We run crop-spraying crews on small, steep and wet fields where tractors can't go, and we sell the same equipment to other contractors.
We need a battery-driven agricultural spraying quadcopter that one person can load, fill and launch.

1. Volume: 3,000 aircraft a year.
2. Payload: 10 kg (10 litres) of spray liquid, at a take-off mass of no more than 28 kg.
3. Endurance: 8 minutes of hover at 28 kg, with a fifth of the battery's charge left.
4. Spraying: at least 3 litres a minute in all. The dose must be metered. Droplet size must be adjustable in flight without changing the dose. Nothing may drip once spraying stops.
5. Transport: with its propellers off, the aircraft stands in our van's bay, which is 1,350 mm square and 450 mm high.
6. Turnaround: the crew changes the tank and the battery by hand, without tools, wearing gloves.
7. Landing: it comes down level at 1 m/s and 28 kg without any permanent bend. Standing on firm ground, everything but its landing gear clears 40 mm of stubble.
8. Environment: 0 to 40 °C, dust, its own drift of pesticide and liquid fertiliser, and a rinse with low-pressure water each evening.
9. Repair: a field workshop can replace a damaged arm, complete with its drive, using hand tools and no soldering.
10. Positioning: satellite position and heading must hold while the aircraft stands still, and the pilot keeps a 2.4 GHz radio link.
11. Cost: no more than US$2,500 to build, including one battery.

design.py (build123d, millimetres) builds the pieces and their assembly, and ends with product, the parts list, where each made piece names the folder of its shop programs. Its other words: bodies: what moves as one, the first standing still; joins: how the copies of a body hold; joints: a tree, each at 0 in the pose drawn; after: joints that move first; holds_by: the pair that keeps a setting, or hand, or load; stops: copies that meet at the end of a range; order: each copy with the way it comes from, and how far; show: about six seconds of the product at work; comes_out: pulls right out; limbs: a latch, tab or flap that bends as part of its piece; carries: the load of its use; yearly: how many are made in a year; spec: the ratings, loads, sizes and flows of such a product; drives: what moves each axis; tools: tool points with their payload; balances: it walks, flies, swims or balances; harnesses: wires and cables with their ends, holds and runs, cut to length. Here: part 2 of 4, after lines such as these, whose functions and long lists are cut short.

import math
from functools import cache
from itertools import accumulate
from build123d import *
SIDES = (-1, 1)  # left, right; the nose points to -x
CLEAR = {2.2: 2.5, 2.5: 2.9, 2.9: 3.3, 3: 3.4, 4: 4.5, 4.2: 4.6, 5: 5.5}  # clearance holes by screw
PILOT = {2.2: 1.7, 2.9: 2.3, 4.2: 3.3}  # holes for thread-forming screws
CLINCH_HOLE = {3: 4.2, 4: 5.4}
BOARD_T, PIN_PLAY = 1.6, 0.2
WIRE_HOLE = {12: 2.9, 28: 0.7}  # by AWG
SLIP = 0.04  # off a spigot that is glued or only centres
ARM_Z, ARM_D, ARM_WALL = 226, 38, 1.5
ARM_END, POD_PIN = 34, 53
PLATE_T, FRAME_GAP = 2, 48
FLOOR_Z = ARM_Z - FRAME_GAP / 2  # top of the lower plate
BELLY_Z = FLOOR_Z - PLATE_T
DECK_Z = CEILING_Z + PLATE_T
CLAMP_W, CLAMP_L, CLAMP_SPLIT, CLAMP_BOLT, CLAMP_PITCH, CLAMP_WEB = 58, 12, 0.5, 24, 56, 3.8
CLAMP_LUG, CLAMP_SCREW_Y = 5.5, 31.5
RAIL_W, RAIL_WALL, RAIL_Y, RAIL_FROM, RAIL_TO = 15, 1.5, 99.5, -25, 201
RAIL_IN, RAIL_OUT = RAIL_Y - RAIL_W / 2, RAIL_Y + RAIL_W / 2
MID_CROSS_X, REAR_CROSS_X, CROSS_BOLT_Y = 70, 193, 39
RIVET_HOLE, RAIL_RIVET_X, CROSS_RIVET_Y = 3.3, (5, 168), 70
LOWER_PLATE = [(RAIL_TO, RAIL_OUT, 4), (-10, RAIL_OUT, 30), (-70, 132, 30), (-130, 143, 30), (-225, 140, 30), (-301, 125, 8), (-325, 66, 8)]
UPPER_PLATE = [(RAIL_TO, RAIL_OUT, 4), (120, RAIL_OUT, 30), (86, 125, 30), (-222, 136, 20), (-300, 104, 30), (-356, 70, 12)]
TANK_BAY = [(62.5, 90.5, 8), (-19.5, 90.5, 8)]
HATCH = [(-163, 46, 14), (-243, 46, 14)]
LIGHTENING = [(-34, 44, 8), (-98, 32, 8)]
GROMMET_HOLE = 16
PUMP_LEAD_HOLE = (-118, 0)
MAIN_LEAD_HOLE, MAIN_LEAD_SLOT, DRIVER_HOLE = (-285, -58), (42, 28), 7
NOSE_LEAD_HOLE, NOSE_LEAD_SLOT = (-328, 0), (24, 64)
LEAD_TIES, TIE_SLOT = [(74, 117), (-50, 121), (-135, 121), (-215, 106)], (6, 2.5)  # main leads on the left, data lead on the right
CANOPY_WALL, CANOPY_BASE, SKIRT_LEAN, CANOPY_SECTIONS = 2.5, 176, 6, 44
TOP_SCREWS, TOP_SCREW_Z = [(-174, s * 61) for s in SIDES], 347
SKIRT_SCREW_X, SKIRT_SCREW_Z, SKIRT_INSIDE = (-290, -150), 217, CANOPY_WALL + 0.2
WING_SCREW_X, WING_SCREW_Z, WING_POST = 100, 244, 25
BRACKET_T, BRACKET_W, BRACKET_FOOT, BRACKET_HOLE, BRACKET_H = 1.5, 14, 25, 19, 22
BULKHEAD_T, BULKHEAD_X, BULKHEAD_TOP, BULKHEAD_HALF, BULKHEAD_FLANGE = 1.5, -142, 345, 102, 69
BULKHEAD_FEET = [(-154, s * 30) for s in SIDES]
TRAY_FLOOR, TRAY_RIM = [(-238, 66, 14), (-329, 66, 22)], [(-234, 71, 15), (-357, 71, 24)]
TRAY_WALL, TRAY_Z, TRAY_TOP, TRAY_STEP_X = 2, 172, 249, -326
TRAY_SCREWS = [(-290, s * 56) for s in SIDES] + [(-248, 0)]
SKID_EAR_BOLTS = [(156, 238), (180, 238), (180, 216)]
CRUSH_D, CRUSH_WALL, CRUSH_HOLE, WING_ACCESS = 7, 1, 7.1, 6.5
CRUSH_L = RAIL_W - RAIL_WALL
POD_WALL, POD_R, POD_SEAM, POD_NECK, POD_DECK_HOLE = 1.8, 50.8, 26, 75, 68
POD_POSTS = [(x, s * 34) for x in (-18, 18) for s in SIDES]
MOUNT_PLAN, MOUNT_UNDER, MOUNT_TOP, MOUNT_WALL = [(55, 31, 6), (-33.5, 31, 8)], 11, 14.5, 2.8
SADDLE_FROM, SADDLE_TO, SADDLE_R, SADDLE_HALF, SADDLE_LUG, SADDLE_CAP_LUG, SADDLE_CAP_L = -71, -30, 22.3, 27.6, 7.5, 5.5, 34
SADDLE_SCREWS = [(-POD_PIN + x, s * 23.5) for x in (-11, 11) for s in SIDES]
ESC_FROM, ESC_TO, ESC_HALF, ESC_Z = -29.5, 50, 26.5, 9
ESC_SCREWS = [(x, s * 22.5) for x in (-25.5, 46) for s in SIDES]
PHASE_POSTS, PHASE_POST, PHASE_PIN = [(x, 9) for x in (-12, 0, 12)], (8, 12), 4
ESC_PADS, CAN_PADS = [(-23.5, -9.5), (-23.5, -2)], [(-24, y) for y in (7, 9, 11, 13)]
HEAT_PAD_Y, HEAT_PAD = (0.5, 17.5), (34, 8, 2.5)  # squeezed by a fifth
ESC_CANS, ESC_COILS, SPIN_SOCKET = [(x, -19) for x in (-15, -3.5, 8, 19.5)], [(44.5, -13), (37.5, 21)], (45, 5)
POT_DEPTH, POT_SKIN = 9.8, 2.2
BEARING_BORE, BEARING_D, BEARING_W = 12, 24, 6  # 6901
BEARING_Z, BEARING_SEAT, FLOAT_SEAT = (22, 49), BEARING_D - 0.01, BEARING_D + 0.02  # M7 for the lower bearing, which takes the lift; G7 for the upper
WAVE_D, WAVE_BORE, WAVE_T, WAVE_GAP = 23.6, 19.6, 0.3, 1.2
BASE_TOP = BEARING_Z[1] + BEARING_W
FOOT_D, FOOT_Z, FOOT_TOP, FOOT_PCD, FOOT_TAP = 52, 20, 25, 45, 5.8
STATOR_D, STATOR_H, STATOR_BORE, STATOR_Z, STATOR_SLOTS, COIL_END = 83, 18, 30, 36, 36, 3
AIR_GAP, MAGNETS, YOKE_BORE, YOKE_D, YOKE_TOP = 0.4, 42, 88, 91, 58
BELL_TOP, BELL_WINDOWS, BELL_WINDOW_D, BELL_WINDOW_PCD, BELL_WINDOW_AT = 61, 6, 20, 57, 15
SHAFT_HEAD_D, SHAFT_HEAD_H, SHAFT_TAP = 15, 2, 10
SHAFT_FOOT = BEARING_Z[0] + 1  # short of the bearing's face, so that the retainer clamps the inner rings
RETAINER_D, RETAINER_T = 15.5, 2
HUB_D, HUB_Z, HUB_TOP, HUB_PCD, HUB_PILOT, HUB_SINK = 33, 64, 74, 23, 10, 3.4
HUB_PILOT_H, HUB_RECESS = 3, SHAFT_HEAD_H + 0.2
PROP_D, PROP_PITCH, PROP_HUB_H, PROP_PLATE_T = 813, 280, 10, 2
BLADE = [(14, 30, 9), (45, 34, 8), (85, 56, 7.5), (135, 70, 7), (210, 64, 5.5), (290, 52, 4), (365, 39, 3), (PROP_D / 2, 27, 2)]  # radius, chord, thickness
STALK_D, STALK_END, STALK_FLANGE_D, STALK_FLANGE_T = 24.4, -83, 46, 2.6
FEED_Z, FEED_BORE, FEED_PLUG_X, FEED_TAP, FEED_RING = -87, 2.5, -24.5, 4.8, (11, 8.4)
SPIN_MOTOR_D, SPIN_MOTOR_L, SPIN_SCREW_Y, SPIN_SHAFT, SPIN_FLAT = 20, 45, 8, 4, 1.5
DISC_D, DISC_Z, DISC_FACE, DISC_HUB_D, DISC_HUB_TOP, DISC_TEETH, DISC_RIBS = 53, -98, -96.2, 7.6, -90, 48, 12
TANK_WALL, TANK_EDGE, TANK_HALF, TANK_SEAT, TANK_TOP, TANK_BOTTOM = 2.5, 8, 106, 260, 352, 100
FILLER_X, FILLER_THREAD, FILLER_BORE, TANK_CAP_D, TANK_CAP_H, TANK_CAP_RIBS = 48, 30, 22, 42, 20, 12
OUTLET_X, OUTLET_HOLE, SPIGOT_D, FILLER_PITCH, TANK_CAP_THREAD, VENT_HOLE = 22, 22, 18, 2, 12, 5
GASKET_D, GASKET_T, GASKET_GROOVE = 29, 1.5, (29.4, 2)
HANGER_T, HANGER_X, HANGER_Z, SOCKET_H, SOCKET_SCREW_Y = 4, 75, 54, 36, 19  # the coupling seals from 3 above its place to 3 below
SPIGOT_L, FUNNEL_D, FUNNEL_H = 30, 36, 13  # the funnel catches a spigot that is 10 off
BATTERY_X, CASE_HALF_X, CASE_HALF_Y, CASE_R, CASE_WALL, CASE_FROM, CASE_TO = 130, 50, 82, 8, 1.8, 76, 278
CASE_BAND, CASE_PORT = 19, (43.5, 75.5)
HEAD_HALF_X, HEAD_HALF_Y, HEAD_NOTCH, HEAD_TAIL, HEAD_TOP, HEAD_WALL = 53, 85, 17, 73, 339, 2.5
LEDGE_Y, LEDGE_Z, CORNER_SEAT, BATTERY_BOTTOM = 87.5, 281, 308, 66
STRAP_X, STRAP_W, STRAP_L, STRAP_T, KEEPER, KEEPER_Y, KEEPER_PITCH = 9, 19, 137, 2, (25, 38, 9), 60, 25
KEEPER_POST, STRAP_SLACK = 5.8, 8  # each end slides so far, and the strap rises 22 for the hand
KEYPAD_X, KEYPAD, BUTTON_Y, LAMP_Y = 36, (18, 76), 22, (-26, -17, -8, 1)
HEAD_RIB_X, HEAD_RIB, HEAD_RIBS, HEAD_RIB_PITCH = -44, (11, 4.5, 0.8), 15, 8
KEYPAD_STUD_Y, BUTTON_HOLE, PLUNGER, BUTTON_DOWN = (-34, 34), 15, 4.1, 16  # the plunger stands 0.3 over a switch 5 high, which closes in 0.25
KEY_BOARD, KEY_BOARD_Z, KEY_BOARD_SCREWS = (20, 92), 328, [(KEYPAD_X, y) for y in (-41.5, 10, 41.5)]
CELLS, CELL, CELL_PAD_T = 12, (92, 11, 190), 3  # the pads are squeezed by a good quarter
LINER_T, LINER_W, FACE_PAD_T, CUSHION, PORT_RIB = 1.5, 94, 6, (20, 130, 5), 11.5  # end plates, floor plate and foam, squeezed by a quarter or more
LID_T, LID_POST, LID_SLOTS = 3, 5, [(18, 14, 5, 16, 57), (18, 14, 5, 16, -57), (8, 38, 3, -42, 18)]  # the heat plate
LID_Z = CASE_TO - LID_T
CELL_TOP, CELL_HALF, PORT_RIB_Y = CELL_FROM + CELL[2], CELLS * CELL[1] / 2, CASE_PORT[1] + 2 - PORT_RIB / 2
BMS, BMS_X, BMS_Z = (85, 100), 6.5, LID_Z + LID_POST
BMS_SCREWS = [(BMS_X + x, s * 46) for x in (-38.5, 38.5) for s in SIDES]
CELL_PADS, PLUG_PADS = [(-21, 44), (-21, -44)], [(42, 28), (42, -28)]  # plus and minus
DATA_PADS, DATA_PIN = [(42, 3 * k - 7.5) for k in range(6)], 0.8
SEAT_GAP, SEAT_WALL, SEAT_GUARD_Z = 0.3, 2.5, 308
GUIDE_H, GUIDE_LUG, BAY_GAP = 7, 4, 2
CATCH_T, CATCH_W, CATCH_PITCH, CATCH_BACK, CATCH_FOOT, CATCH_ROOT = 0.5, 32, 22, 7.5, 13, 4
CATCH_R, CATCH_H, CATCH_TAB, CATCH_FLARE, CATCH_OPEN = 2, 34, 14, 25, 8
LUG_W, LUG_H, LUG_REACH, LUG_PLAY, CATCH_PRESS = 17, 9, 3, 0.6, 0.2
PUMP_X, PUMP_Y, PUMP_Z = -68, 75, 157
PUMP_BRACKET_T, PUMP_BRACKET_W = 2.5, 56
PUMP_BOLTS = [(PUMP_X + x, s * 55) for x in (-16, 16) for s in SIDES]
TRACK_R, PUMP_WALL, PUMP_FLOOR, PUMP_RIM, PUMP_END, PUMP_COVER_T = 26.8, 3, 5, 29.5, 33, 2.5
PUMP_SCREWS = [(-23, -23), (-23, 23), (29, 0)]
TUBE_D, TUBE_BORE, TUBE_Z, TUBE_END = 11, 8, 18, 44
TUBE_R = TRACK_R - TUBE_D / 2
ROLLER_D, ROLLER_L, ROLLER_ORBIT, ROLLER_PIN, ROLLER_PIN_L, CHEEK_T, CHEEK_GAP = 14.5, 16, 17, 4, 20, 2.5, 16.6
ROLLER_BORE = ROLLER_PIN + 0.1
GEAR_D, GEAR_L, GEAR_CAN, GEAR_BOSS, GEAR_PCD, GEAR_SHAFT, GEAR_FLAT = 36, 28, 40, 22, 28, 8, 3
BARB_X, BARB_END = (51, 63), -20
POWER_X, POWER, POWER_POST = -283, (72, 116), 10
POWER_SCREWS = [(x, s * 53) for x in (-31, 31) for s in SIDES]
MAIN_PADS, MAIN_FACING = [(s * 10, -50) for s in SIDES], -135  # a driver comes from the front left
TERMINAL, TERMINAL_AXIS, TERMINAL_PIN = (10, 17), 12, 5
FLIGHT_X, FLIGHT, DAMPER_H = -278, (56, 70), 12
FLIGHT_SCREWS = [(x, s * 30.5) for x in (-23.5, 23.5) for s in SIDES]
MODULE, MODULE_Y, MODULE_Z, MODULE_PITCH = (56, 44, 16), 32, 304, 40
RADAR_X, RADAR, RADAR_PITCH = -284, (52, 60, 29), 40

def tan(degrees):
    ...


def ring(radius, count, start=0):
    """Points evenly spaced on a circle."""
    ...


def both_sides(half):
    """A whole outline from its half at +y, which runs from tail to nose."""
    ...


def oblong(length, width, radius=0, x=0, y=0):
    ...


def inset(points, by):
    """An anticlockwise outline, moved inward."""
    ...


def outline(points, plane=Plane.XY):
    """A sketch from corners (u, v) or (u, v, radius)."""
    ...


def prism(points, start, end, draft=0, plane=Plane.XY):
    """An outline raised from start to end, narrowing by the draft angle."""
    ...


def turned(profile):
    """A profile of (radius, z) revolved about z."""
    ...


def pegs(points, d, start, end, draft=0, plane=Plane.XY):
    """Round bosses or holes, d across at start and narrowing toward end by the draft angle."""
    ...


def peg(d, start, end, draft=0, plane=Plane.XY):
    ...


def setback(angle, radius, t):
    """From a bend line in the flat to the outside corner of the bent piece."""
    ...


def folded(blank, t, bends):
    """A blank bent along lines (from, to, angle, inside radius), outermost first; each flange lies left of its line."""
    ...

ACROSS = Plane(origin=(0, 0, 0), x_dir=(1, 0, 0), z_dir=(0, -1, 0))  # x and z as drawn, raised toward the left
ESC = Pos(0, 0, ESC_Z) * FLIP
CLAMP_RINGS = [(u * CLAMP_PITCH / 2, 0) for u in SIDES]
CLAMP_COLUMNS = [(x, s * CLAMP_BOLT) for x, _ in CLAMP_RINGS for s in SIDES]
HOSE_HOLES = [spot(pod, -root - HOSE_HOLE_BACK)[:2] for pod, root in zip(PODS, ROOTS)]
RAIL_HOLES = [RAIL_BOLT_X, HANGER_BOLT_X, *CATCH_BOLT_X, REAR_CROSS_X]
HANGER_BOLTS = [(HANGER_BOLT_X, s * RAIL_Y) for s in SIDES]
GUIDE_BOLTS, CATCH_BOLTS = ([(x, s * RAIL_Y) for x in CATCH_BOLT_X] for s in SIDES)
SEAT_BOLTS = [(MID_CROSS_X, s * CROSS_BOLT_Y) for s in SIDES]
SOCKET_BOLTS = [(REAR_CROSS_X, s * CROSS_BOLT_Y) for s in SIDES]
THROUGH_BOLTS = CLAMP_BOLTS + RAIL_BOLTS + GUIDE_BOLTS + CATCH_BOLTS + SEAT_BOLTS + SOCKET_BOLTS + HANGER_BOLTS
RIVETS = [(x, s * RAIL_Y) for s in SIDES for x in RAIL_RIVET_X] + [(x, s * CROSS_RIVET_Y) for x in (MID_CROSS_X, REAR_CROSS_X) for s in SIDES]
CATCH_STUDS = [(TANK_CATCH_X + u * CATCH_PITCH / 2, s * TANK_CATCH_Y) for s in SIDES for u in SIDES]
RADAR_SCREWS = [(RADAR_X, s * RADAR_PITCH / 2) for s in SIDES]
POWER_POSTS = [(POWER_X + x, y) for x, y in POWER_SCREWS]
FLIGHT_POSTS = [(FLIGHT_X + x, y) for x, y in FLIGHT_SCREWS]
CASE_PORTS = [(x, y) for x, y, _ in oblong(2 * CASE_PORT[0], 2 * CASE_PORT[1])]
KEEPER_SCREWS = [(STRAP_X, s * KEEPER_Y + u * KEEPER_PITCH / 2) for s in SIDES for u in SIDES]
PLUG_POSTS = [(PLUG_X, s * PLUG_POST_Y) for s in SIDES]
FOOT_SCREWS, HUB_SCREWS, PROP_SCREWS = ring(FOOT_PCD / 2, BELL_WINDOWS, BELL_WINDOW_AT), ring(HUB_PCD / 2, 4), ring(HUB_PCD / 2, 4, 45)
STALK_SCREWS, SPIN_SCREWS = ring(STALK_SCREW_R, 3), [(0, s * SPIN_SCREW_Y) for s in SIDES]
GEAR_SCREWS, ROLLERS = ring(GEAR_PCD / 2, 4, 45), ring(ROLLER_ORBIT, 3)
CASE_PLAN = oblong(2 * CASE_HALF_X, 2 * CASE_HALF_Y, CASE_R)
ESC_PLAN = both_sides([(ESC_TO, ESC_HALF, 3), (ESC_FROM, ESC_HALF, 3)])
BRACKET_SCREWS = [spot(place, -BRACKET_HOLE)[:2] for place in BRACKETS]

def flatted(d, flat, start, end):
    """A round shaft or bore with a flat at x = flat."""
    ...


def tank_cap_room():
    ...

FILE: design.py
def make_tank_cap(tapped=True):
    with BuildPart() as cap:
        add(turned([(0, 0), (TANK_CAP_D / 2 - 2.8, 0), (TANK_CAP_D / 2 - 3.2, TANK_CAP_H, 2), (9, TANK_CAP_H), (8, TANK_CAP_H - 1), (0, TANK_CAP_H - 1)]))
        with PolarLocations(0, TANK_CAP_RIBS):
            add(prism(oblong(4.4, 3.2, 1.2, TANK_CAP_D / 2 - 2.2), 0, TANK_CAP_H - 2, 1))
        add([tank_cap_room(), peg(VENT_HOLE, TANK_CAP_H - 4, TANK_CAP_H)], mode=Mode.SUBTRACT)
        if tapped:
            add(peg(FILLER_THREAD, 0, TANK_CAP_THREAD), mode=Mode.SUBTRACT)  # M30 x 2, tapped instead of moulded on an unscrewing core
            add(peg(GASKET_GROOVE[0], TANK_CAP_H - 3, TANK_CAP_H - 3 - GASKET_GROOVE[1]), mode=Mode.SUBTRACT)  # keeps the gasket when the cap is off
    return cap.part


# Battery


def case_section():
    band = [(CASE_BAND + 2, CASE_HALF_Y, 1), (CASE_BAND, CASE_HALF_Y - 1.5, 1), (-CASE_BAND, CASE_HALF_Y - 1.5, 1), (-CASE_BAND - 2, CASE_HALF_Y, 1)]
    skin = both_sides([CASE_PLAN[0], *band, CASE_PLAN[1]])
    with BuildSketch() as room:
        add(outline(inset(skin, CASE_WALL)))
        with Locations([(x + math.copysign(2, x), y + math.copysign(2, y)) for x, y in CASE_PORTS]):
            RectangleRounded(PORT_RIB, PORT_RIB, 3.7, mode=Mode.SUBTRACT)
    with BuildSketch() as section:
        add(outline(skin))
        add(room.sketch, mode=Mode.SUBTRACT)
        with Locations(CASE_PORTS):
            Circle(PILOT[4.2] / 2, mode=Mode.SUBTRACT)
    return section.sketch


def make_battery_case():
    with BuildPart() as case:
        extrude(case_section(), amount=LID_Z - CASE_FROM)
    return case.part


def head_body(wall):
    x, y = HEAD_HALF_X - HEAD_NOTCH, HEAD_HALF_Y - HEAD_NOTCH
    plan = both_sides([(HEAD_TAIL, y, 8), (x, y, 1), (x, HEAD_HALF_Y, 5), (-x, HEAD_HALF_Y, 5), (-x, y, 1), (-HEAD_HALF_X, y, 5)])
    with BuildPart() as body:
        add(prism(inset(plan, wall), CASE_TO, HEAD_TOP - wall, 1.05))
        if not wall:
            chamfer(body.edges().group_by(Axis.Z)[-1], 1.2)
    return body.part


def make_battery_head():
    roof, board_top = HEAD_TOP - HEAD_WALL, KEY_BOARD_Z + BOARD_T
    leaf = RAIL_Y - CATCH_BACK
    with BuildPart() as head:
        add(head_body(0))
        add(prism(oblong(2 * HEAD_HALF_X + 1, 2 * LEDGE_Y, 10), CASE_TO, LEDGE_Z, 1))
        add([prism(oblong(width, 12, 1.5, 0, leaf + reach - 6), CASE_TO, LEDGE_Z, 1) for width, reach in ((CATCH_W, CATCH_PRESS), (LUG_W, LUG_REACH))])  # lug for the catch
        with Locations((HEAD_RIB_X, 0)), GridLocations(0, HEAD_RIB_PITCH, 1, HEAD_RIBS):
            add(prism(oblong(*HEAD_RIB[:2], 1), HEAD_TOP, HEAD_TOP + HEAD_RIB[2], 10))
        add(head_body(HEAD_WALL), mode=Mode.SUBTRACT)
        add(pegs(KEY_BOARD_SCREWS, 5.8, board_top, roof, -1))
        add(pegs(KEY_BOARD_SCREWS, PILOT[2.9], board_top, roof), mode=Mode.SUBTRACT)
        add(pegs(CASE_PORTS, CLEAR[4.2], CASE_TO, LEDGE_Z), mode=Mode.SUBTRACT)
        add(pegs(KEEPER_SCREWS + PLUG_POSTS + [(KEYPAD_X, y) for y in LAMP_Y + KEYPAD_STUD_Y], CLEAR[3], roof, HEAD_TOP), mode=Mode.SUBTRACT)
        add(pegs([(KEYPAD_X, BUTTON_Y)], BUTTON_HOLE, roof, HEAD_TOP), mode=Mode.SUBTRACT)
    return head.part


def corner_body(wall):
    """About the screw; +x and +y point away from the battery."""
    inner, outer = HEAD_HALF_X - HEAD_NOTCH - CASE_PORT[0] + 0.1, HEAD_HALF_X - CASE_PORT[0] + 0.4
    plan = [(outer, outer, 10), (inner, outer, 1), (inner, inner, 1.4), (outer, inner, 1)]
    return prism(inset(plan, wall), LEDGE_Z, CORNER_SEAT - wall if wall else HEAD_TOP - 1.5, 0.6)


def make_battery_corner():
    with BuildPart() as corner:
        add(corner_body(0))
        add(corner_body(2.2), mode=Mode.SUBTRACT)
        add(prism(oblong(30, 30, 4.5, 10.4, 10.4), CORNER_SEAT, HEAD_TOP, -0.6), mode=Mode.SUBTRACT)
        add(peg(CLEAR[4.2], CORNER_SEAT - 3, CORNER_SEAT), mode=Mode.SUBTRACT)
    return corner.part


def foot_body(wall):
    with BuildPart() as body:
        add(prism(inset(CASE_PLAN, wall), CASE_FROM, BATTERY_BOTTOM + wall, 4))
        fillet(body.edges().group_by(Axis.Z)[0], 3 - wall)
    return body.part


def foot_wells(wall=0):
    """Open corners in which the foot's screws sit."""
    return [prism(oblong(20 + 2 * wall, 20 + 2 * wall, 4.5 + wall, x + math.copysign(5.4, x), y + math.copysign(5.4, y)), CASE_FROM - HEAD_WALL + wall, BATTERY_BOTTOM - 1, -2) for x, y in CASE_PORTS]


def make_battery_foot():
    with BuildPart() as room:
        add(foot_body(HEAD_WALL))
        add(foot_wells(HEAD_WALL), mode=Mode.SUBTRACT)
        add([prism(oblong(1.4, 2 * CASE_HALF_Y, 0, x), CASE_FROM, BATTERY_BOTTOM, -1) for x in (-28, 0, 28)], mode=Mode.SUBTRACT)  # ribs under the cells
    with BuildPart() as foot:
        add(foot_body(0))
        add([room.part, *foot_wells()], mode=Mode.SUBTRACT)
        add(pegs(CASE_PORTS, CLEAR[4.2], CASE_FROM - HEAD_WALL, CASE_FROM), mode=Mode.SUBTRACT)
    return foot.part


def keeper_body(wall):
    with BuildPart() as body:
        add(prism(inset(oblong(*KEEPER[:2], 3), wall), 0, KEEPER[2] - wall, 3))
        if not wall:
            fillet(body.edges().group_by(Axis.Z)[-1], 1.5)
    return body.part


def keeper_mouth():
    return prism(oblong(STRAP_W + 0.6, 8, 0, 0, -KEEPER[1] / 2), 0, STRAP_T + 0.4, 3)


def make_strap_keeper():
    posts = [(0, s * KEEPER_PITCH / 2) for s in SIDES]
    with BuildPart() as keeper:
        add(keeper_body(0))
        add([keeper_body(1.8), keeper_mouth()], mode=Mode.SUBTRACT)
        add(pegs(posts, KEEPER_POST, 0, KEEPER[2] - 1, -1))
        add(pegs(posts, PILOT[2.9], 0, KEEPER[2] - 1.4), mode=Mode.SUBTRACT)
    return keeper.part


def strap_blank():
    with BuildSketch() as blank:
        RectangleRounded(STRAP_W, STRAP_L, 2)
        with Locations([(0, s * (KEEPER_Y - KEEPER_PITCH / 2 + STRAP_SLACK / 2)) for s in SIDES]):
            RectangleRounded(KEEPER_POST + 0.6, KEEPER_POST + 0.6 + STRAP_SLACK, 3, mode=Mode.SUBTRACT)
    return blank.sketch


def make_strap():
    with BuildPart() as strap:
        extrude(strap_blank(), amount=STRAP_T)
    return strap.part


def make_keypad():
    with BuildPart() as pad:
        add(prism(oblong(*KEYPAD, 2), 0, 1, 3))
        add(pegs([(0, BUTTON_Y)], 12, 1, 1.8, 20) + pegs([(0, y) for y in LAMP_Y], 3, 1, 1.5, 20))
        add(pegs([(0, BUTTON_Y)], 4, 0, -PLUNGER, 3) + pegs([(0, y) for y in LAMP_Y], 3.2, 0, -7, 2))  # plunger and light guides
        with Locations([(0, y, -HEAD_WALL) for y in KEYPAD_STUD_Y]):
            add(turned([(0, HEAD_WALL), (0, -3), (0.9, -3), (2.1, -0.4), (2.1, 0), (1.6, 0), (1.6, HEAD_WALL)]))  # pull-through barbs
    return pad.part


def cell_pad_blank():
    return outline(oblong(CELL[2] - 20, CELLS * CELL[1] - 8, 4))


def face_pad_blank():
    return outline(oblong(CELL[0] - 6, CELL[2] - 6, 4))


def cushion_blank():
    return outline(oblong(*CUSHION[:2], 3))


def end_plate_blank():
    return outline(oblong(LINER_W, CELL[2], 4))


def floor_plate_blank():
    return outline(oblong(LINER_W, 2 * PORT_RIB_Y - 1, 4))


def heat_plate_blank():
    return plate_blank(CASE_PLAN, [oblong(*slot) for slot in LID_SLOTS], [(CLEAR[4.2], CASE_PORTS), (CLINCH_HOLE[3], BMS_SCREWS)])


def flat_piece(blank, t):
    with BuildPart() as sheet:
        extrude(blank, amount=t)
    return sheet.part


def make_cell_pad():
    return flat_piece(cell_pad_blank(), CELL_PAD_T)


def make_face_pad():
    return flat_piece(face_pad_blank(), FACE_PAD_T)  # presses on the outer pouch and takes up its swelling


def make_cell_cushion():
    return flat_piece(cushion_blank(), CUSHION[2])


def make_end_plate():
    return flat_piece(end_plate_blank(), LINER_T)  # bears on the case's corner ribs


def make_floor_plate():
    return flat_piece(floor_plate_blank(), LINER_T)


def make_heat_plate():
    return flat_piece(heat_plate_blank(), LID_T)  # holds the cells down and leads the switch's heat into the case


def make_battery_seat():
    floor, back = DECK_Z + SEAT_WALL, HEAD_TAIL + 1.5
    guard = [(back + 3.4, 73, 9), (back - 7, 73), (back - 7, 69.6), (back, 69.6, 5.6)]
    with BuildPart() as seat:
        add(prism(inset(CASE_PLAN, -SEAT_GAP - SEAT_WALL - 1), DECK_Z, CASE_TO, 0.6))
        add(prism(oblong(30, 148, 9, back - 11), DECK_Z, floor, 1))
        add([prism(oblong(16, 14, 4, x - BATTERY_X + 2, y), DECK_Z, floor, 1) for x, y in SEAT_BOLTS])
        add(prism(guard + [(back, -62), (back + 3.4, -62)], floor, SEAT_GUARD_Z, 0.6))  # guard behind the socket, open on the left for the leads
        add(prism(inset(CASE_PLAN, -SEAT_GAP), DECK_Z, CASE_TO, -0.6), mode=Mode.SUBTRACT)
        add(prism(inset(CASE_PLAN, -SEAT_GAP), CASE_TO - 4, CASE_TO, -15), mode=Mode.SUBTRACT)  # lead-in
        add(pegs([(x - BATTERY_X, y) for x, y in SEAT_BOLTS + SOCKET_BOLTS], CLEAR[4], DECK_Z, floor), mode=Mode.SUBTRACT)
    return seat.part


def guide_opening():
    """A lead-in from the plate's window down to the same play as in the seat."""
    return [prism(inset(CASE_PLAN, -SEAT_GAP), BELLY_Z - GUIDE_H, BELLY_Z, -0.6), prism(inset(CASE_PLAN, -BAY_GAP), BELLY_Z, BELLY_Z - 4.5, 22)]


def make_battery_guide():
    with BuildPart() as guide:
        add(prism(inset(CASE_PLAN, -BAY_GAP - 2), BELLY_Z, BELLY_Z - GUIDE_H, 1))
        add(prism(oblong(CATCH_PITCH + 12, 2 * RAIL_Y + 12, 5), BELLY_Z, BELLY_Z - GUIDE_LUG, 1))
        add(guide_opening(), mode=Mode.SUBTRACT)
        add(pegs([(x - BATTERY_X, y) for x, y in GUIDE_BOLTS + CATCH_BOLTS], CLEAR[4], BELLY_Z, BELLY_Z - GUIDE_LUG, -1), mode=Mode.SUBTRACT)
    return guide.part




def plate_blank(rim, windows, holes):
    with BuildSketch() as blank:
        add(outline(rim))
        for window in windows:
            add(outline(window), mode=Mode.SUBTRACT)
        for d, points in holes:
            with Locations(points):
                Circle(d / 2, mode=Mode.SUBTRACT)
    return blank.sketch


FRAME_WINDOWS = [both_sides(TANK_BAY), both_sides(LIGHTENING), oblong(2 * (CASE_HALF_X + BAY_GAP), 2 * (CASE_HALF_Y + BAY_GAP), CASE_R + BAY_GAP, BATTERY_X)]
GROMMETS = HOSE_HOLES + [PUMP_LEAD_HOLE]


def lower_plate_blank():
    holes = [(CLEAR[4], THROUGH_BOLTS), (RIVET_HOLE, RIVETS), (CLEAR[3], POWER_POSTS + RADAR_SCREWS), (GROMMET_HOLE, GROMMETS)]
    return plate_blank(both_sides(LOWER_PLATE), FRAME_WINDOWS, holes + [(CLINCH_HOLE[3], BRACKET_SCREWS + TRAY_SCREWS), (CLINCH_HOLE[4], PUMP_BOLTS)])


def upper_plate_blank():
    windows = [both_sides(HATCH), oblong(*MAIN_LEAD_SLOT, 8, *MAIN_LEAD_HOLE), oblong(*NOSE_LEAD_SLOT, 8, *NOSE_LEAD_HOLE)]
    windows += [oblong(*TIE_SLOT, 1, x, s * y + u * 3.5) for x, y in LEAD_TIES for s in SIDES for u in SIDES]
    holes = [(CLEAR[4], THROUGH_BOLTS), (CLEAR[3], FLIGHT_POSTS), (DRIVER_HOLE, POWER_POSTS), (4, CATCH_STUDS), (CLINCH_HOLE[4], BULKHEAD_FEET)]
    return plate_blank(both_sides(UPPER_PLATE), FRAME_WINDOWS + windows, holes)


def make_lower_plate():
    with BuildPart() as plate:
        extrude(lower_plate_blank(), amount=PLATE_T)
    return plate.part


def make_upper_plate():
    with BuildPart() as plate:
        extrude(upper_plate_blank(), amount=PLATE_T)
    return plate.part


def clamp_bores():
    return [peg(ARM_D, x - CLAMP_L / 2 - 1, x + CLAMP_L / 2 + 1, plane=Plane.YZ) for x, _ in CLAMP_RINGS]


def make_arm_clamp(drilled=True):
    """One of two like halves, screwed together on the tube: two rings, and webs that lead its moment into the planes of the plates."""
    top = FRAME_GAP / 2
    with BuildPart() as station:
        add(peg(2 * SADDLE_R, -CLAMP_L, CLAMP_L, plane=Plane.YZ))
        add(prism(oblong(CLAMP_L, CLAMP_W), CLAMP_SPLIT, top, 1.2), mode=Mode.INTERSECT)
        add([prism(oblong(CLAMP_WEB, 2 * CLAMP_BOLT), CLAMP_SPLIT, top, 1.2), peg(9, ARM_D / 2 - 1, top, 2)])
    with BuildPart() as half:
        with Locations(CLAMP_RINGS):
            add(station.part)
        add(pegs(CLAMP_COLUMNS, CLAMP_W - 2 * CLAMP_BOLT - 0.4, CLAMP_SPLIT, top, 1.2))
        add([prism(oblong(CLAMP_PITCH, CLAMP_WEB, 0, 0, s * (CLAMP_BOLT + 2)), CLAMP_SPLIT, top, 1.2) for s in SIDES])
        add([prism(oblong(9, 10, 2, 0, s * (CLAMP_SCREW_Y - 1)), CLAMP_SPLIT, CLAMP_LUG, 2) for s in SIDES])
        add(clamp_bores(), mode=Mode.SUBTRACT)
        if drilled:
            add(pegs(CLAMP_RINGS[:1], 4, 0, top) + pegs(CLAMP_COLUMNS, CLEAR[4], 0, top), mode=Mode.SUBTRACT)
            add(pegs([(0, CLAMP_SCREW_Y)], CLEAR[3], 0, CLAMP_LUG) + pegs([(0, -CLAMP_SCREW_Y)], 3, 0, CLAMP_LUG), mode=Mode.SUBTRACT)
    return half.part


def box_section(start, end, holes, rivets):
    with BuildPart() as bar:
        with BuildSketch(Plane.YZ.offset(start)):
            Rectangle(RAIL_W, FRAME_GAP)
            Rectangle(RAIL_W - 2 * RAIL_WALL, FRAME_GAP - 2 * RAIL_WALL, mode=Mode.SUBTRACT)
        extrude(amount=end - start)
        add(pegs([(x, 0) for x in holes], CLEAR[4], -FRAME_GAP, FRAME_GAP) + pegs([(x, 0) for x in rivets], RIVET_HOLE, -FRAME_GAP, 0), mode=Mode.SUBTRACT)
    return bar.part


RAIL_SIDE_HOLES = [([(x, z - ARM_Z) for x, z in SKID_EAR_BOLTS], CLEAR[4], CRUSH_HOLE), ([(WING_SCREW_X, WING_SCREW_Z - ARM_Z)], CLEAR[3], WING_ACCESS)]


def rail(side):
    with BuildPart() as bar:
        add(box_section(RAIL_FROM, RAIL_TO, RAIL_HOLES, RAIL_RIVET_X))
        for points, outer, inner in RAIL_SIDE_HOLES:
            add(pegs(points, outer, 0, -side * RAIL_W, plane=ACROSS) + pegs(points, inner, 0, side * RAIL_W, plane=ACROSS), mode=Mode.SUBTRACT)
    return bar.part


def make_left_rail():
    return rail(-1)


def make_right_rail():
    return rail(1)


def make_crush_sleeve():
    return sleeve(CRUSH_D, CRUSH_D - 2 * CRUSH_WALL, -CRUSH_L, 0)


CROSS_HALF, CROSS_HOLES, CROSS_RIVETS = RAIL_IN - 0.5, [s * CROSS_BOLT_Y for s in SIDES], [s * CROSS_RIVET_Y for s in SIDES]


def make_crossmember():
    return box_section(-CROSS_HALF, CROSS_HALF, CROSS_HOLES, CROSS_RIVETS)


def bent(blank, t, bends):
    with BuildPart() as sheet:
        add(folded(blank, t, bends))
    return sheet.part


def bulkhead_flat():
    """Drawn with y upward; both flanges point to the nose."""
    t, half = BULKHEAD_T, BULKHEAD_FLANGE
    back = setback(90, t, t)
    top, foot = BULKHEAD_TOP - back, DECK_Z + back
    side = [(40, foot - 19, 3), (40, foot + 6, 1), (BULKHEAD_HALF, foot + 6, 4), (BULKHEAD_HALF, top - 18, 8), (half + 8, top - 5, 4), (half, top - 5, 1), (half, top + 39, 5)]
    holes = [(CLINCH_HOLE[3], [(y, top - back + BULKHEAD_X - x) for x, y in TOP_SCREWS]), (CLEAR[4], [(y, foot + back - BULKHEAD_X + x) for x, y in BULKHEAD_FEET])]
    holes.append((CLEAR[3], [(s * MODULE_Y + u * MODULE_PITCH / 2, MODULE_Z) for s in SIDES for u in SIDES]))
    rim = side + [(-u, v, r) for u, v, r in reversed(side)]
    return plate_blank(rim, [], holes), t, [((-half - 1, top), (half + 1, top), 90, t), ((41, foot), (-41, foot), 90, t)]


def make_bulkhead():
    return bent(*bulkhead_flat())

def hanger_flat():
    """Drawn with y upward: two ears under the rails, and a foot under the tank's outlet."""
    t = HANGER_T
    back = setback(90, t, t)
    top, foot = BELLY_Z - back, HANGER_Z + back
    side = [(27, foot - 72, 10), (27, foot + 8, 6), (RAIL_OUT, top - 24, 12), (RAIL_OUT, top + 30, 3), (RAIL_IN, top + 30, 3), (RAIL_IN, top - 9, 3)]
    holes = [(CLEAR[4], [(y, top - back + HANGER_X - x) for x, y in HANGER_BOLTS] + [(s * SOCKET_SCREW_Y, foot + back - HANGER_X + OUTLET_X) for s in SIDES])]
    window = [(74, top - 30, 6), (-74, top - 30, 6), (-10, foot + 22, 6), (10, foot + 22, 6)]
    rim = side + [(-u, v, r) for u, v, r in reversed(side)]
    return plate_blank(rim, [window], holes), t, [((-RAIL_OUT - 1, top), (RAIL_OUT + 1, top), 90, t), ((28, foot), (-28, foot), 90, t)]


def make_socket_hanger():
    return bent(*hanger_flat())


def pump_bracket_flat():
    t, half = PUMP_BRACKET_T, PUMP_BRACKET_W / 2
    back = setback(90, t, t)
    line = PUMP_Y + t - back
    axis = line - back + BELLY_Z - PUMP_Z
    windows = [oblong(14, 22, 3, -9, s * (line + 2)) for s in SIDES] + [oblong(30, 84, 6)]  # the first two clear the frame's nuts
    windows += [oblong(GEAR_SHAFT + 1, 30, 0, 0, s * (axis + 15)) for s in SIDES]  # the shafts slide in from below
    holes = [(CLEAR[4], [(x - PUMP_X, y) for x, y in PUMP_BOLTS]), (GEAR_BOSS + 0.3, [(0, s * axis) for s in SIDES])]
    holes.append((CLEAR[3], [(x, s * axis + y) for s in SIDES for x, y in GEAR_SCREWS]))
    bends = [((-s * (half + 1), s * line), (s * (half + 1), s * line), 90, t) for s in SIDES]
    return plate_blank(oblong(PUMP_BRACKET_W, 2 * axis + 42, 16), windows, holes), t, bends


def make_pump_bracket():
    return bent(*pump_bracket_flat())


def canopy_bracket_flat():
    t, angle = BRACKET_T, 90 + SKIRT_LEAN
    back = setback(angle, t, t)
    screw = (SKIRT_SCREW_Z - FLOOR_Z) * math.hypot(1, tan(SKIRT_LEAN)) - SKIRT_INSIDE * tan(SKIRT_LEAN) - 2 * back
    rim = both_sides([(BRACKET_H - 2 * back, BRACKET_W / 2, 2), (-BRACKET_FOOT, BRACKET_W / 2, 2)])
    blank = plate_blank(rim, [], [(CLEAR[3], [(-BRACKET_HOLE, 0)]), (CLINCH_HOLE[3], [(screw, 0)])])
    return blank, t, [((-back, BRACKET_W / 2 + 1), (-back, -BRACKET_W / 2 - 1), angle, t)]


def make_canopy_bracket():
    return bent(*canopy_bracket_flat())


def catch_flat():
    back, half = setback(90, CATCH_R, CATCH_T), CATCH_W / 2
    flare = CATCH_H - 2 * back
    window = oblong(LUG_H + 2 * LUG_PLAY + 1, LUG_W + 3, 1, LEDGE_Z - DECK_Z - LUG_H / 2 - 0.5 - 2 * back)
    grip = [oblong(1.6, CATCH_W - 8, 0.6, flare + k * CATCH_TAB / 4) for k in (1, 2, 3)]
    blank = plate_blank(both_sides([(flare + CATCH_TAB, half, 3), (-CATCH_FOOT, half, 3)]), [window, *grip], [(CLEAR[4], [(-CATCH_BACK, s * CATCH_PITCH / 2) for s in SIDES])])
    return blank, CATCH_T, [((x, half + 1), (x, -half - 1), angle, CATCH_R) for x, angle in ((flare, CATCH_FLARE), (-back, 90))]


def make_catch():
    return bent(*catch_flat())


def tray_body(wall):
    with BuildPart() as body:
        loft([outline(inset(both_sides(plan), wall), Plane.XY.offset(z)) for plan, z in ((TRAY_FLOOR, TRAY_Z), (TRAY_RIM, TRAY_TOP))], ruled=True)
        if wall:
            split(bisect_by=Plane.XY.offset(TRAY_Z + wall))
        fillet(body.edges().group_by(Axis.Z)[0], 5 - wall)
    return body.part


def tray_step():
    """Behind the chin the tray's rim lies against the lower plate."""
    return prism([(-220, BELLY_Z), (-215, TRAY_TOP), (TRAY_STEP_X - 3, TRAY_TOP), (TRAY_STEP_X, BELLY_Z)], -140, 140, plane=ACROSS)


def tray_wells():
    return pegs(TRAY_SCREWS, 6.6, BELLY_Z - TRAY_WALL, TRAY_Z - 1, -1)


def make_belly_tray():
    with BuildPart() as room:
        add(tray_body(TRAY_WALL))
        add(pegs(TRAY_SCREWS, 9.8, BELLY_Z, TRAY_Z, -1), mode=Mode.SUBTRACT)
    with BuildPart() as tray:
        add(tray_body(0))
        add([room.part, tray_step(), *tray_wells()], mode=Mode.SUBTRACT)
        add(pegs(TRAY_SCREWS, CLEAR[3], BELLY_Z - 3, BELLY_Z), mode=Mode.SUBTRACT)
        add(prism(oblong(RADAR[0] + 1, RADAR[1] + 1, 6.5, RADAR_X), TRAY_Z, TRAY_Z + TRAY_WALL), mode=Mode.SUBTRACT)
    return tray.part


# Motor mount: a saddle on the tube, and a closed tray in which the controller is potted and cooled


def tray_room():
    with BuildPart() as room:
        add(prism(inset(both_sides(MOUNT_PLAN), MOUNT_WALL), CLAMP_SPLIT, MOUNT_UNDER, 3))
        fillet(room.edges().group_by(Axis.Z)[-1], 1)
        add(pegs(ESC_SCREWS, 6, ESC_Z, MOUNT_UNDER + 0.5, -4), mode=Mode.SUBTRACT)
    return room.part


def tube_seat():
    return peg(ARM_D, SADDLE_FROM - 2, -ARM_END + 2, plane=Plane.YZ) & prism(oblong(200, 100, 0, -ARM_END - 99), 0, ARM_D, 3)


def make_motor_mount(drilled=True):
    saddle = oblong(SADDLE_TO - SADDLE_FROM, 2 * SADDLE_HALF, 2, (SADDLE_TO + SADDLE_FROM) / 2)
    pilot = BEARING_D / 2
    with BuildPart() as mount:
        add(peg(2 * SADDLE_R, SADDLE_FROM - 1, 0, plane=Plane.YZ))
        add(prism(inset(saddle, -1), 0, SADDLE_LUG))
        add(prism(saddle, CLAMP_SPLIT, POD_SEAM, 1.5), mode=Mode.INTERSECT)
        add(prism(both_sides(MOUNT_PLAN), CLAMP_SPLIT, MOUNT_TOP, 1.5))
        add(pegs(POD_POSTS, 8, CLAMP_SPLIT, POD_SEAM - POD_WALL, 1.2))
        add([prism(oblong(7, 5, 0, x, y - math.copysign(2.5, y)), CLAMP_SPLIT, MOUNT_TOP, 1.2) for x, y in POD_POSTS])
        add([prism(oblong(13, 2.2, 0.9, 34, y), MOUNT_TOP, MOUNT_TOP + 6, 2) for y in range(-21, 22, 7)])  # cooling fins
        add(pegs(FOOT_SCREWS, 6.6, FOOT_Z, MOUNT_TOP, -2))
        add(turned([(pilot - 2.6, MOUNT_TOP), (pilot + 0.1, MOUNT_TOP), (pilot - 0.15, FOOT_Z + 1.5, 0.5), (pilot - 2.2, FOOT_Z + 1.5, 0.5)]))  # centres the motor's base
        add([tray_room(), tube_seat()], mode=Mode.SUBTRACT)
        if drilled:
            add(pegs(SADDLE_SCREWS, 3, 0, SADDLE_LUG + 1) + pegs(POD_POSTS, 3, 0, POD_SEAM) + pegs(ESC_SCREWS, 2.5, ESC_Z, MOUNT_TOP), mode=Mode.SUBTRACT)
            with Locations([(x, y, FOOT_Z - FOOT_TAP) for x, y in FOOT_SCREWS]):
                add(turned([(0, FOOT_TAP), (0, -2), (1.25, -1.25), (1.25, 0), (1.5, 0), (1.5, FOOT_TAP)]), mode=Mode.SUBTRACT)  # blind, so that the tray stays tight
    return mount.part


def saddle_cap_section():
    with BuildSketch() as section:
        Circle(SADDLE_R)
        Rectangle(2 * SADDLE_HALF, 2 * SADDLE_CAP_LUG)
        Rectangle(10, FRAME_GAP)
        with Locations([(y, -SADDLE_CAP_LUG - 5) for _, y in SADDLE_SCREWS[:2]]):
            Rectangle(6, 10, mode=Mode.SUBTRACT)  # room for the screws' heads
        Circle(ARM_D / 2, mode=Mode.SUBTRACT)
        split(bisect_by=Plane.XZ.offset(CLAMP_SPLIT))
    return section.sketch


def make_saddle_cap():
    with BuildPart() as cap:
        extrude(saddle_cap_section().moved(Plane.YZ.location), amount=SADDLE_CAP_L / 2, both=True)
        add([peg(4, 0, -ARM_D), *pegs([(x + POD_PIN, y) for x, y in SADDLE_SCREWS], CLEAR[3], 0, -SADDLE_CAP_LUG)], mode=Mode.SUBTRACT)
    return cap.part


# Rotor motor

BASE_BORE, BASE_SHOULDER, BELL_BOSS_Z, BELL_WEB_Z, BELL_SPIGOT = 21.5, 34, 56, 58.5, 82


def make_motor_base():
    """Its screws are driven from above, through the windows of bell and stator."""
    seat, loose, waist, column = BEARING_SEAT / 2, FLOAT_SEAT / 2, BASE_BORE / 2, (STATOR_BORE - SLIP) / 2
    low, high = BEARING_Z[0] + BEARING_W, BEARING_Z[1] - WAVE_GAP
    outside = [(FOOT_D / 2, FOOT_Z), (FOOT_D / 2, FOOT_TOP), (BASE_SHOULDER / 2, FOOT_TOP, 0.4), (BASE_SHOULDER / 2, STATOR_Z), (column, STATOR_Z, 0.4), (column, BASE_TOP - 0.5), (column - 0.5, BASE_TOP)]
    inside = [(loose + 0.4, BASE_TOP), (loose, BASE_TOP - 0.4), (loose, high), (waist, high), (waist, low), (seat, low), (seat, FOOT_Z + 0.4), (seat + 0.4, FOOT_Z)]
    with BuildPart() as base:
        add(turned(outside + inside))
        add(pegs(FOOT_SCREWS, CLEAR[3], FOOT_Z, FOOT_TOP), mode=Mode.SUBTRACT)
    return base.part


def bell_windows():
    return pegs(ring(BELL_WINDOW_PCD / 2, BELL_WINDOWS, BELL_WINDOW_AT), BELL_WINDOW_D, BELL_WEB_Z, BELL_TOP, -4)


def make_motor_bell():
    bore, nose, boss, spigot = (BEARING_BORE - SLIP) / 2, RETAINER_D / 2, HUB_D / 2, (YOKE_BORE - SLIP) / 2
    under = [(bore, BASE_TOP), (nose, BASE_TOP), (nose + 1, BELL_BOSS_Z), (boss - 1, BELL_BOSS_Z), (boss + 1.5, BELL_WEB_Z), (BELL_SPIGOT / 2 - 0.5, BELL_WEB_Z), (BELL_SPIGOT / 2, BASE_TOP)]
    over = [(spigot, BASE_TOP), (spigot, YOKE_TOP), (YOKE_D / 2, YOKE_TOP), (YOKE_D / 2 - 0.2, BELL_TOP), (boss + 0.3, BELL_TOP), (boss, HUB_Z), (bore, HUB_Z)]
    with BuildPart() as bell:
        add(turned(under + over))
        add(bell_windows() + pegs(HUB_SCREWS, 3, BASE_TOP, HUB_Z), mode=Mode.SUBTRACT)
    return bell.part


def make_motor_shaft():
    r, head, foot, top = BEARING_BORE / 2, (SHAFT_HEAD_D - SLIP) / 2, SHAFT_FOOT, HUB_Z + SHAFT_HEAD_H
    bore = [(0, foot + SHAFT_TAP + 4), (1.65, foot + SHAFT_TAP + 3), (1.65, foot + SHAFT_TAP), (2, foot + SHAFT_TAP), (2, foot)]
    with BuildPart() as shaft:
        add(turned(bore + [(r - 0.5, foot), (r, foot + 0.5), (r, HUB_Z), (head, HUB_Z), (head, top), (0, top)]))
    return shaft.part


def sleeve(d, bore, start, end):
    with BuildPart() as tube:
        with BuildSketch(Plane.XY.offset(start)):
            Circle(d / 2)
            Circle(bore / 2, mode=Mode.SUBTRACT)
        extrude(amount=end - start)
    return tube.part


SPACER_D, SPACER_BORE, SPACER_L = 15, 12.2, BEARING_Z[1] - BEARING_Z[0] - BEARING_W


def make_bearing_spacer():
    return sleeve(SPACER_D, SPACER_BORE, 0, SPACER_L)


def make_hub():
    top = HUB_TOP + HUB_PILOT_H
    r, pilot, recess = HUB_D / 2, (HUB_PILOT - SLIP) / 2, HUB_Z + HUB_RECESS
    profile = [(0, recess), (SHAFT_HEAD_D / 2, recess), (SHAFT_HEAD_D / 2, HUB_Z), (r, HUB_Z), (r, HUB_TOP - 0.5), (r - 0.5, HUB_TOP)]
    with BuildPart() as hub:
        add(turned(profile + [(pilot, HUB_TOP, 0.4), (pilot, top - 0.5), (pilot - 0.5, top), (0, top)]))
        add(pegs(HUB_SCREWS, 6, HUB_TOP - HUB_SINK, HUB_TOP) + pegs(PROP_SCREWS, 4, HUB_Z, HUB_TOP), mode=Mode.SUBTRACT)
        add(pegs(HUB_SCREWS, CLEAR[3], HUB_Z, HUB_TOP), mode=Mode.SUBTRACT)
    return hub.part


def propeller_plate_blank():
    with BuildSketch() as blank:
        Circle(HUB_D / 2 + 1)
        Circle(HUB_PILOT / 2, mode=Mode.SUBTRACT)
        with Locations(PROP_SCREWS):
            Circle(CLEAR[4] / 2, mode=Mode.SUBTRACT)
    return blank.sketch


def make_propeller_plate():
    with BuildPart() as plate:
        extrude(propeller_plate_blank(), amount=PROP_PLATE_T)
    return plate.part


# Peristaltic pump


def pump_plan(radius):
    """Round at the track, square at the ports."""
    return [(radius + PUMP_END - TRACK_R - PUMP_WALL, radius + 2.4, 1.5), (-radius, radius - 2, radius - 0.1), (-radius, 2 - radius, radius - 0.1), (radius + PUMP_END - TRACK_R - PUMP_WALL, -radius - 2.4, 1.5)]


def pump_ports():
    half = TUBE_D / 2 - 0.2
    notch = [(half + 0.5, PUMP_RIM), (-half - 0.5, PUMP_RIM), (0.2 - half, TUBE_Z - half, half - 0.2), (half - 0.2, TUBE_Z - half, half - 0.2)]
    return [prism([(y + s * TUBE_R, *rest) for y, *rest in notch], PUMP_END - 5, PUMP_END + 2, plane=Plane.YZ) for s in SIDES]


def pump_pilots():
    return pegs(PUMP_SCREWS, PILOT[2.9], PUMP_RIM, PUMP_RIM - 9.5, 0.6)


def make_pump_housing():
    with BuildPart() as housing:
        add(prism(pump_plan(TRACK_R + PUMP_WALL), PUMP_RIM, PUMP_BRACKET_T, 0.6))
        add(pegs(PUMP_SCREWS[:2], 7, PUMP_RIM, PUMP_RIM - 12, 0.6))
        add(prism(pump_plan(TRACK_R), PUMP_RIM, PUMP_FLOOR, 0.6), mode=Mode.SUBTRACT)
        add(pegs(PUMP_SCREWS[2:], 5.8, PUMP_RIM, PUMP_FLOOR, -0.6))
        add([*pump_ports(), *pump_pilots()], mode=Mode.SUBTRACT)
        add([peg(GEAR_BOSS + 0.1, 0, PUMP_FLOOR), *pegs(GEAR_SCREWS, CLEAR[3], 0, PUMP_FLOOR)], mode=Mode.SUBTRACT)
    return housing.part


def make_pump_cover():
    top = PUMP_RIM + PUMP_COVER_T
    with BuildPart() as cover:
        add([prism(pump_plan(TRACK_R + PUMP_WALL), PUMP_RIM, top, 3), *pegs(PUMP_SCREWS[:2], 7, PUMP_RIM, top, 3)])
        add([prism(oblong(2.6, TUBE_D - 1, 0.5, PUMP_END - 1.6, s * TUBE_R), PUMP_RIM, TUBE_Z + TUBE_D / 2 - 0.3, 1) for s in SIDES])  # keepers for the tube
        add(peg(14, PUMP_RIM, PUMP_RIM - 0.4, 20))  # keeps the rotor on its shaft
        add([peg(30, top - 0.6, top, -30), *pegs(PUMP_SCREWS, CLEAR[2.9], PUMP_RIM, top)], mode=Mode.SUBTRACT)
    return cover.part


def rotor_bore():
    return flatted(GEAR_SHAFT + 0.1, GEAR_FLAT + 0.05, 0, CHEEK_GAP / 2 + CHEEK_T).fuse(peg(GEAR_SHAFT + 0.5, 0, 6, 1))


def pin_pockets():
    return pegs(ROLLERS, ROLLER_PIN + 0.05, 0, ROLLER_PIN_L / 2 + 0.1)


def make_pump_rotor():
    """One of two like halves."""
    inner = CHEEK_GAP / 2
    with BuildPart() as half:
        add([peg(2 * ROLLER_ORBIT + 10, inner, inner + CHEEK_T, 1), peg(13.5, inner, 0, 1)])
        add([rotor_bore(), *pin_pockets()], mode=Mode.SUBTRACT)
        add(pegs(ROLLERS, ROLLER_PIN - 1.5, inner, inner + CHEEK_T), mode=Mode.SUBTRACT)  # leaves a shoulder at each end of a pin
    return half.part


def make_pump_roller():
    return sleeve(ROLLER_D, ROLLER_BORE, 0, ROLLER_L)


# Boards


def bare_board(rim, *holes):
    with BuildPart() as board:
        extrude(plate_blank(rim, [], holes), amount=BOARD_T)
    return board.part


def make_speed_controller():
    return bare_board(ESC_PLAN, (2.7, ESC_SCREWS), (WIRE_HOLE[12], ESC_PADS), (WIRE_HOLE[28], CAN_PADS), (PHASE_PIN + PIN_PLAY, PHASE_POSTS))


def make_power_board():
    return bare_board(oblong(*POWER, 3), (3.2, POWER_SCREWS), (TERMINAL_PIN + PIN_PLAY, MAIN_PADS))


def make_flight_board():
    return bare_board(oblong(*FLIGHT, 3), (3.2, FLIGHT_SCREWS))


def make_battery_board():
    return bare_board(oblong(*BMS, 3, BMS_X), (3.2, BMS_SCREWS), (TERMINAL_PIN + PIN_PLAY, CELL_PADS + PLUG_PADS), (DATA_PIN + PIN_PLAY, DATA_PADS))


def make_keypad_board():
    return bare_board(oblong(*KEY_BOARD, 3, KEYPAD_X), (3.2, KEY_BOARD_SCREWS))


# Bought units


def make_stator():
    with BuildPart() as stack:
        with BuildSketch(Plane.XY.offset(STATOR_Z)):
            Circle(STATOR_D / 2)
            Circle(STATOR_BORE / 2, mode=Mode.SUBTRACT)
            with PolarLocations(STATOR_D / 2 - 5, STATOR_SLOTS):
                Rectangle(12, 2.6, mode=Mode.SUBTRACT)
            with Locations(FOOT_SCREWS):
                Circle(5, mode=Mode.SUBTRACT)
        extrude(amount=STATOR_H)
        add(peg(STATOR_BORE + 1, STATOR_Z, STATOR_Z + 1, 45), mode=Mode.SUBTRACT)
    return stack.part


def make_winding():
    top = STATOR_Z + STATOR_H
    with BuildPart() as coils:
        with BuildSketch(Plane.XY.offset(STATOR_Z)):
            with PolarLocations(STATOR_D / 2 - 6.3, STATOR_SLOTS):
                Rectangle(8.4, 2.4)
        extrude(amount=STATOR_H)
        add([turned([(30.5, z), (39.8, z), (39.8, z + rise, 2), (30.5, z + rise, 2)]) for z, rise in ((STATOR_Z, -COIL_END), (top, COIL_END))])
    return coils.part


def make_magnet_ring():
    with BuildPart() as rotor:
        with BuildSketch(Plane.XY.offset(STATOR_Z)):
            Circle(YOKE_BORE / 2)
            Circle(STATOR_D / 2 + AIR_GAP, mode=Mode.SUBTRACT)
            with PolarLocations(YOKE_BORE / 2, MAGNETS):
                Rectangle(8, 1.2, mode=Mode.SUBTRACT)
        extrude(amount=STATOR_H)
        add(turned([(YOKE_BORE / 2, STATOR_Z - 1), (YOKE_D / 2, STATOR_Z - 1), (YOKE_D / 2, YOKE_TOP), (YOKE_BORE / 2 + 0.4, YOKE_TOP), (YOKE_BORE / 2, YOKE_TOP - 0.4)]))
    return rotor.part


def bearing_ring(bore, d):
    with BuildPart() as race:
        add(sleeve(d, bore, 0, BEARING_W))
        chamfer(race.edges().filter_by(GeomType.CIRCLE), 0.3)
    return race.part


def make_wave_washer():
    middle, rise = (WAVE_D + WAVE_BORE) / 4, (WAVE_GAP + 0.2 - WAVE_T) / 2
    sections = [outline(oblong((WAVE_D - WAVE_BORE) / 2, WAVE_T, 0, middle, rise * math.cos(math.radians(3 * a))), Plane.XZ).rotate(Axis.Z, a).outer_wire() for a in range(0, 121, 10)]
    with BuildPart() as washer:
        with PolarLocations(0, 3):
            add(Solid.make_loft(sections))
    return washer.part


def make_phase_terminal():
    d, height = PHASE_POST
    with BuildPart() as post:
        add([peg(d, 0, height), peg(PHASE_PIN, 0, -BOARD_T)])
        add(peg(4, height, height - 8), mode=Mode.SUBTRACT)
    return post.part


def make_power_terminal():
    """The lug lies on the face toward +x."""
    width, height = TERMINAL
    with BuildPart() as block:
        add([prism(oblong(width, width, 0.5), 0, height), peg(TERMINAL_PIN, 0, -BOARD_T)])
        add(pegs([(0, TERMINAL_AXIS)], 5, -width, width, plane=Plane.YZ), mode=Mode.SUBTRACT)
    return block.part


def make_potting():
    """Fills the tray round the controller; only terminals, socket, wires and the tops of the tall parts stand out."""
    level = POT_DEPTH + ESC_Z - MOUNT_UNDER
    tall = [oblong(11, 11, 1, *at) for at in ESC_CANS] + [oblong(7.6, 7.6, 1, *at) for at in ESC_COILS] + [oblong(9, 17, 1, *SPIN_SOCKET)]
    with BuildPart() as resin:
        add(tray_room().moved(ESC.inverse()))
        split(bisect_by=Plane.XY.offset(level), keep=Keep.BOTTOM)
        add(prism(ESC_PLAN, 0, level - POT_SKIN), mode=Mode.SUBTRACT)  # drawn without the resin between the board's small parts
        add([prism(oblong(*HEAT_PAD[:2], 0.5, 0, y), 0, -HEAT_PAD[2]) for y in HEAT_PAD_Y], mode=Mode.SUBTRACT)
        add([prism(plan, 0, level) for plan in tall] + pegs(PHASE_POSTS, PHASE_POST[0], 0, level), mode=Mode.SUBTRACT)
        add([prism(oblong(d, pads[-1][1] - pads[0][1] + d, d / 2 - 0.1, pads[0][0], (pads[0][1] + pads[-1][1]) / 2), 0, level) for pads, d in ((ESC_PADS, 8), (CAN_PADS, 4))], mode=Mode.SUBTRACT)
    return resin.part


BARB_TIP = 10


def make_hose_barb():
    with BuildPart() as barb:
        add(prism(ring(4, 6, 30), 0, 3))
        add(turned([(0, -3.5), (2.5, -3.5), (2.5, 0), (2.1, 0), (2.1, 6.5), (2.6, 6.5), (1.9, BARB_TIP), (0, BARB_TIP)]))
        add(peg(FEED_BORE, -4, BARB_TIP), mode=Mode.SUBTRACT)
    return barb.part


def propeller(hand):
    """Two blades along x; hand 1 lifts when it turns anticlockwise, seen from above."""
    sections = []
    for radius, chord, thick in BLADE:
        twist = math.degrees(math.atan(PROP_PITCH / (2 * math.pi * radius))) * min((radius - BLADE[0][0]) / 100, 1)
        arch = thick / 2 * (radius > BLADE[1][0]) * 0.7
        plane = Plane((radius, 0, PROP_HUB_H / 2 + radius / 100 * (radius > BLADE[1][0])), x_dir=(0, hand, tan(twist)), z_dir=(hand, 0, 0))
        nose, tail = (chord * (0.5 - 0.1 * bool(arch)), 0), (-chord * (0.5 + 0.1 * bool(arch)), 0)
        skins = [[nose, (nose[0] - 0.07 * chord, 0.55 * rise), (nose[0] - 0.35 * chord, rise), (nose[0] - 0.7 * chord, 0.68 * rise), tail] for rise in (arch + thick / 2, arch - thick / 2)]
        sections.append(Wire([Edge.make_spline([plane.from_local_coords(p) for p in skin], parameters=[0, 0.1, 0.37, 0.7, 1]) for skin in skins]))
    with BuildPart() as prop:
        add(peg(44, 0, PROP_HUB_H))
        with PolarLocations(0, 2):
            add(Solid.make_loft(sections))
        add([peg(HUB_PILOT, 0, PROP_HUB_H), *pegs(PROP_SCREWS, 4.2, 0, PROP_HUB_H)], mode=Mode.SUBTRACT)
        add(peg(HUB_PILOT + 1, 0, 1, 45), mode=Mode.SUBTRACT)
    return prop.part


SPIN_FACE = STALK_END + 2


def make_atomizer_motor():
    with BuildPart() as motor:
        add([peg(SPIN_MOTOR_D, SPIN_FACE, SPIN_FACE + SPIN_MOTOR_L), peg(8, SPIN_FACE, SPIN_FACE - 1.5)])
        add([peg(SPIN_SHAFT + 0.1, SPIN_FACE - 2, SPIN_FACE + 24), *pegs(SPIN_SCREWS, 2.5, SPIN_FACE, SPIN_FACE + 5.5)], mode=Mode.SUBTRACT)
    return motor.part


def make_atomizer_shaft():
    with BuildPart() as shaft:
        add([peg(SPIN_SHAFT, DISC_HUB_TOP + 0.5, SPIN_FACE + 23.9), flatted(SPIN_SHAFT, SPIN_FLAT, DISC_FACE, DISC_HUB_TOP + 0.5)])
        add(peg(2, DISC_FACE, DISC_FACE + 6), mode=Mode.SUBTRACT)
    return shaft.part


def make_pump_motor():
    with BuildPart() as motor:
        add([peg(GEAR_D, 0, -GEAR_L), peg(GEAR_D - 0.6, -GEAR_L, -GEAR_L - GEAR_CAN), peg(GEAR_BOSS, 0, 4)])
        fillet(motor.edges().group_by(Axis.Z)[0], 1.5)
        add([peg(GEAR_SHAFT + 0.1, 4, -12), *pegs(GEAR_SCREWS, 3, 0, -7)], mode=Mode.SUBTRACT)
    return motor.part


def make_pump_shaft():
    seat = TUBE_Z - CHEEK_GAP / 2 - CHEEK_T
    with BuildPart() as shaft:
        add([peg(GEAR_SHAFT, -11.9, seat), flatted(GEAR_SHAFT, GEAR_FLAT, seat, PUMP_RIM - 2)])
    return shaft.part


def make_pump_tube():
    with BuildPart() as tube:
        with BuildLine():
            Line((TUBE_END, TUBE_R), (0, TUBE_R))
            CenterArc((0, 0), TUBE_R, 90, 180)
            Line((0, -TUBE_R), (TUBE_END, -TUBE_R))
        with BuildSketch(Plane((TUBE_END, TUBE_R, 0), z_dir=(1, 0, 0))):
            Circle(TUBE_D / 2)
            Circle(TUBE_BORE / 2, mode=Mode.SUBTRACT)
        sweep()
    return tube.part


def barbed_elbow(barbs, hose_bore):
    """A stem for the pump's tube along x, and barbs along -z."""
    at = [(x, 0) for x in barbs]
    with BuildPart() as fitting:
        add([peg(TUBE_BORE + 0.3, TUBE_END, TUBE_END - 9, plane=Plane.YZ), peg(10, TUBE_END, barbs[-1] + 5, plane=Plane.YZ)])
        add(pegs(at, hose_bore + 0.4, 0, BARB_END))
        add(peg(6, TUBE_END - 9, barbs[-1] + 3, plane=Plane.YZ), mode=Mode.SUBTRACT)
        add(pegs(at, hose_bore - 1.2, 0, BARB_END), mode=Mode.SUBTRACT)
    return fitting.part


SEAL_Z = TANK_BOTTOM - SPIGOT_L + 6


def make_tank_valve():
    with BuildPart() as valve:
        add([peg(36, TANK_BOTTOM, TANK_BOTTOM - 3), peg(SPIGOT_D, TANK_BOTTOM, TANK_BOTTOM - SPIGOT_L), peg(OUTLET_HOLE - 0.4, TANK_BOTTOM, TANK_BOTTOM + 22)])
        chamfer(valve.edges().group_by(Axis.Z)[0], 1)
        add([sleeve(20, 15, SEAL_Z - 1.4, SEAL_Z + 1.4), peg(11, TANK_BOTTOM - SPIGOT_L, TANK_BOTTOM + 20)], mode=Mode.SUBTRACT)
        with Locations((0, 0, TANK_BOTTOM + 11)), PolarLocations(8, 10):
            Box(8, 2, 16, mode=Mode.SUBTRACT)  # strainer
    return valve.part


SOCKET_SCREWS, SOCKET_BARBS, SOCKET_BARB_END = [(0, s * SOCKET_SCREW_Y) for s in SIDES], [(s * 5.5, 8) for s in SIDES], -30
DRY_SENSOR = (-20, 0, 17)
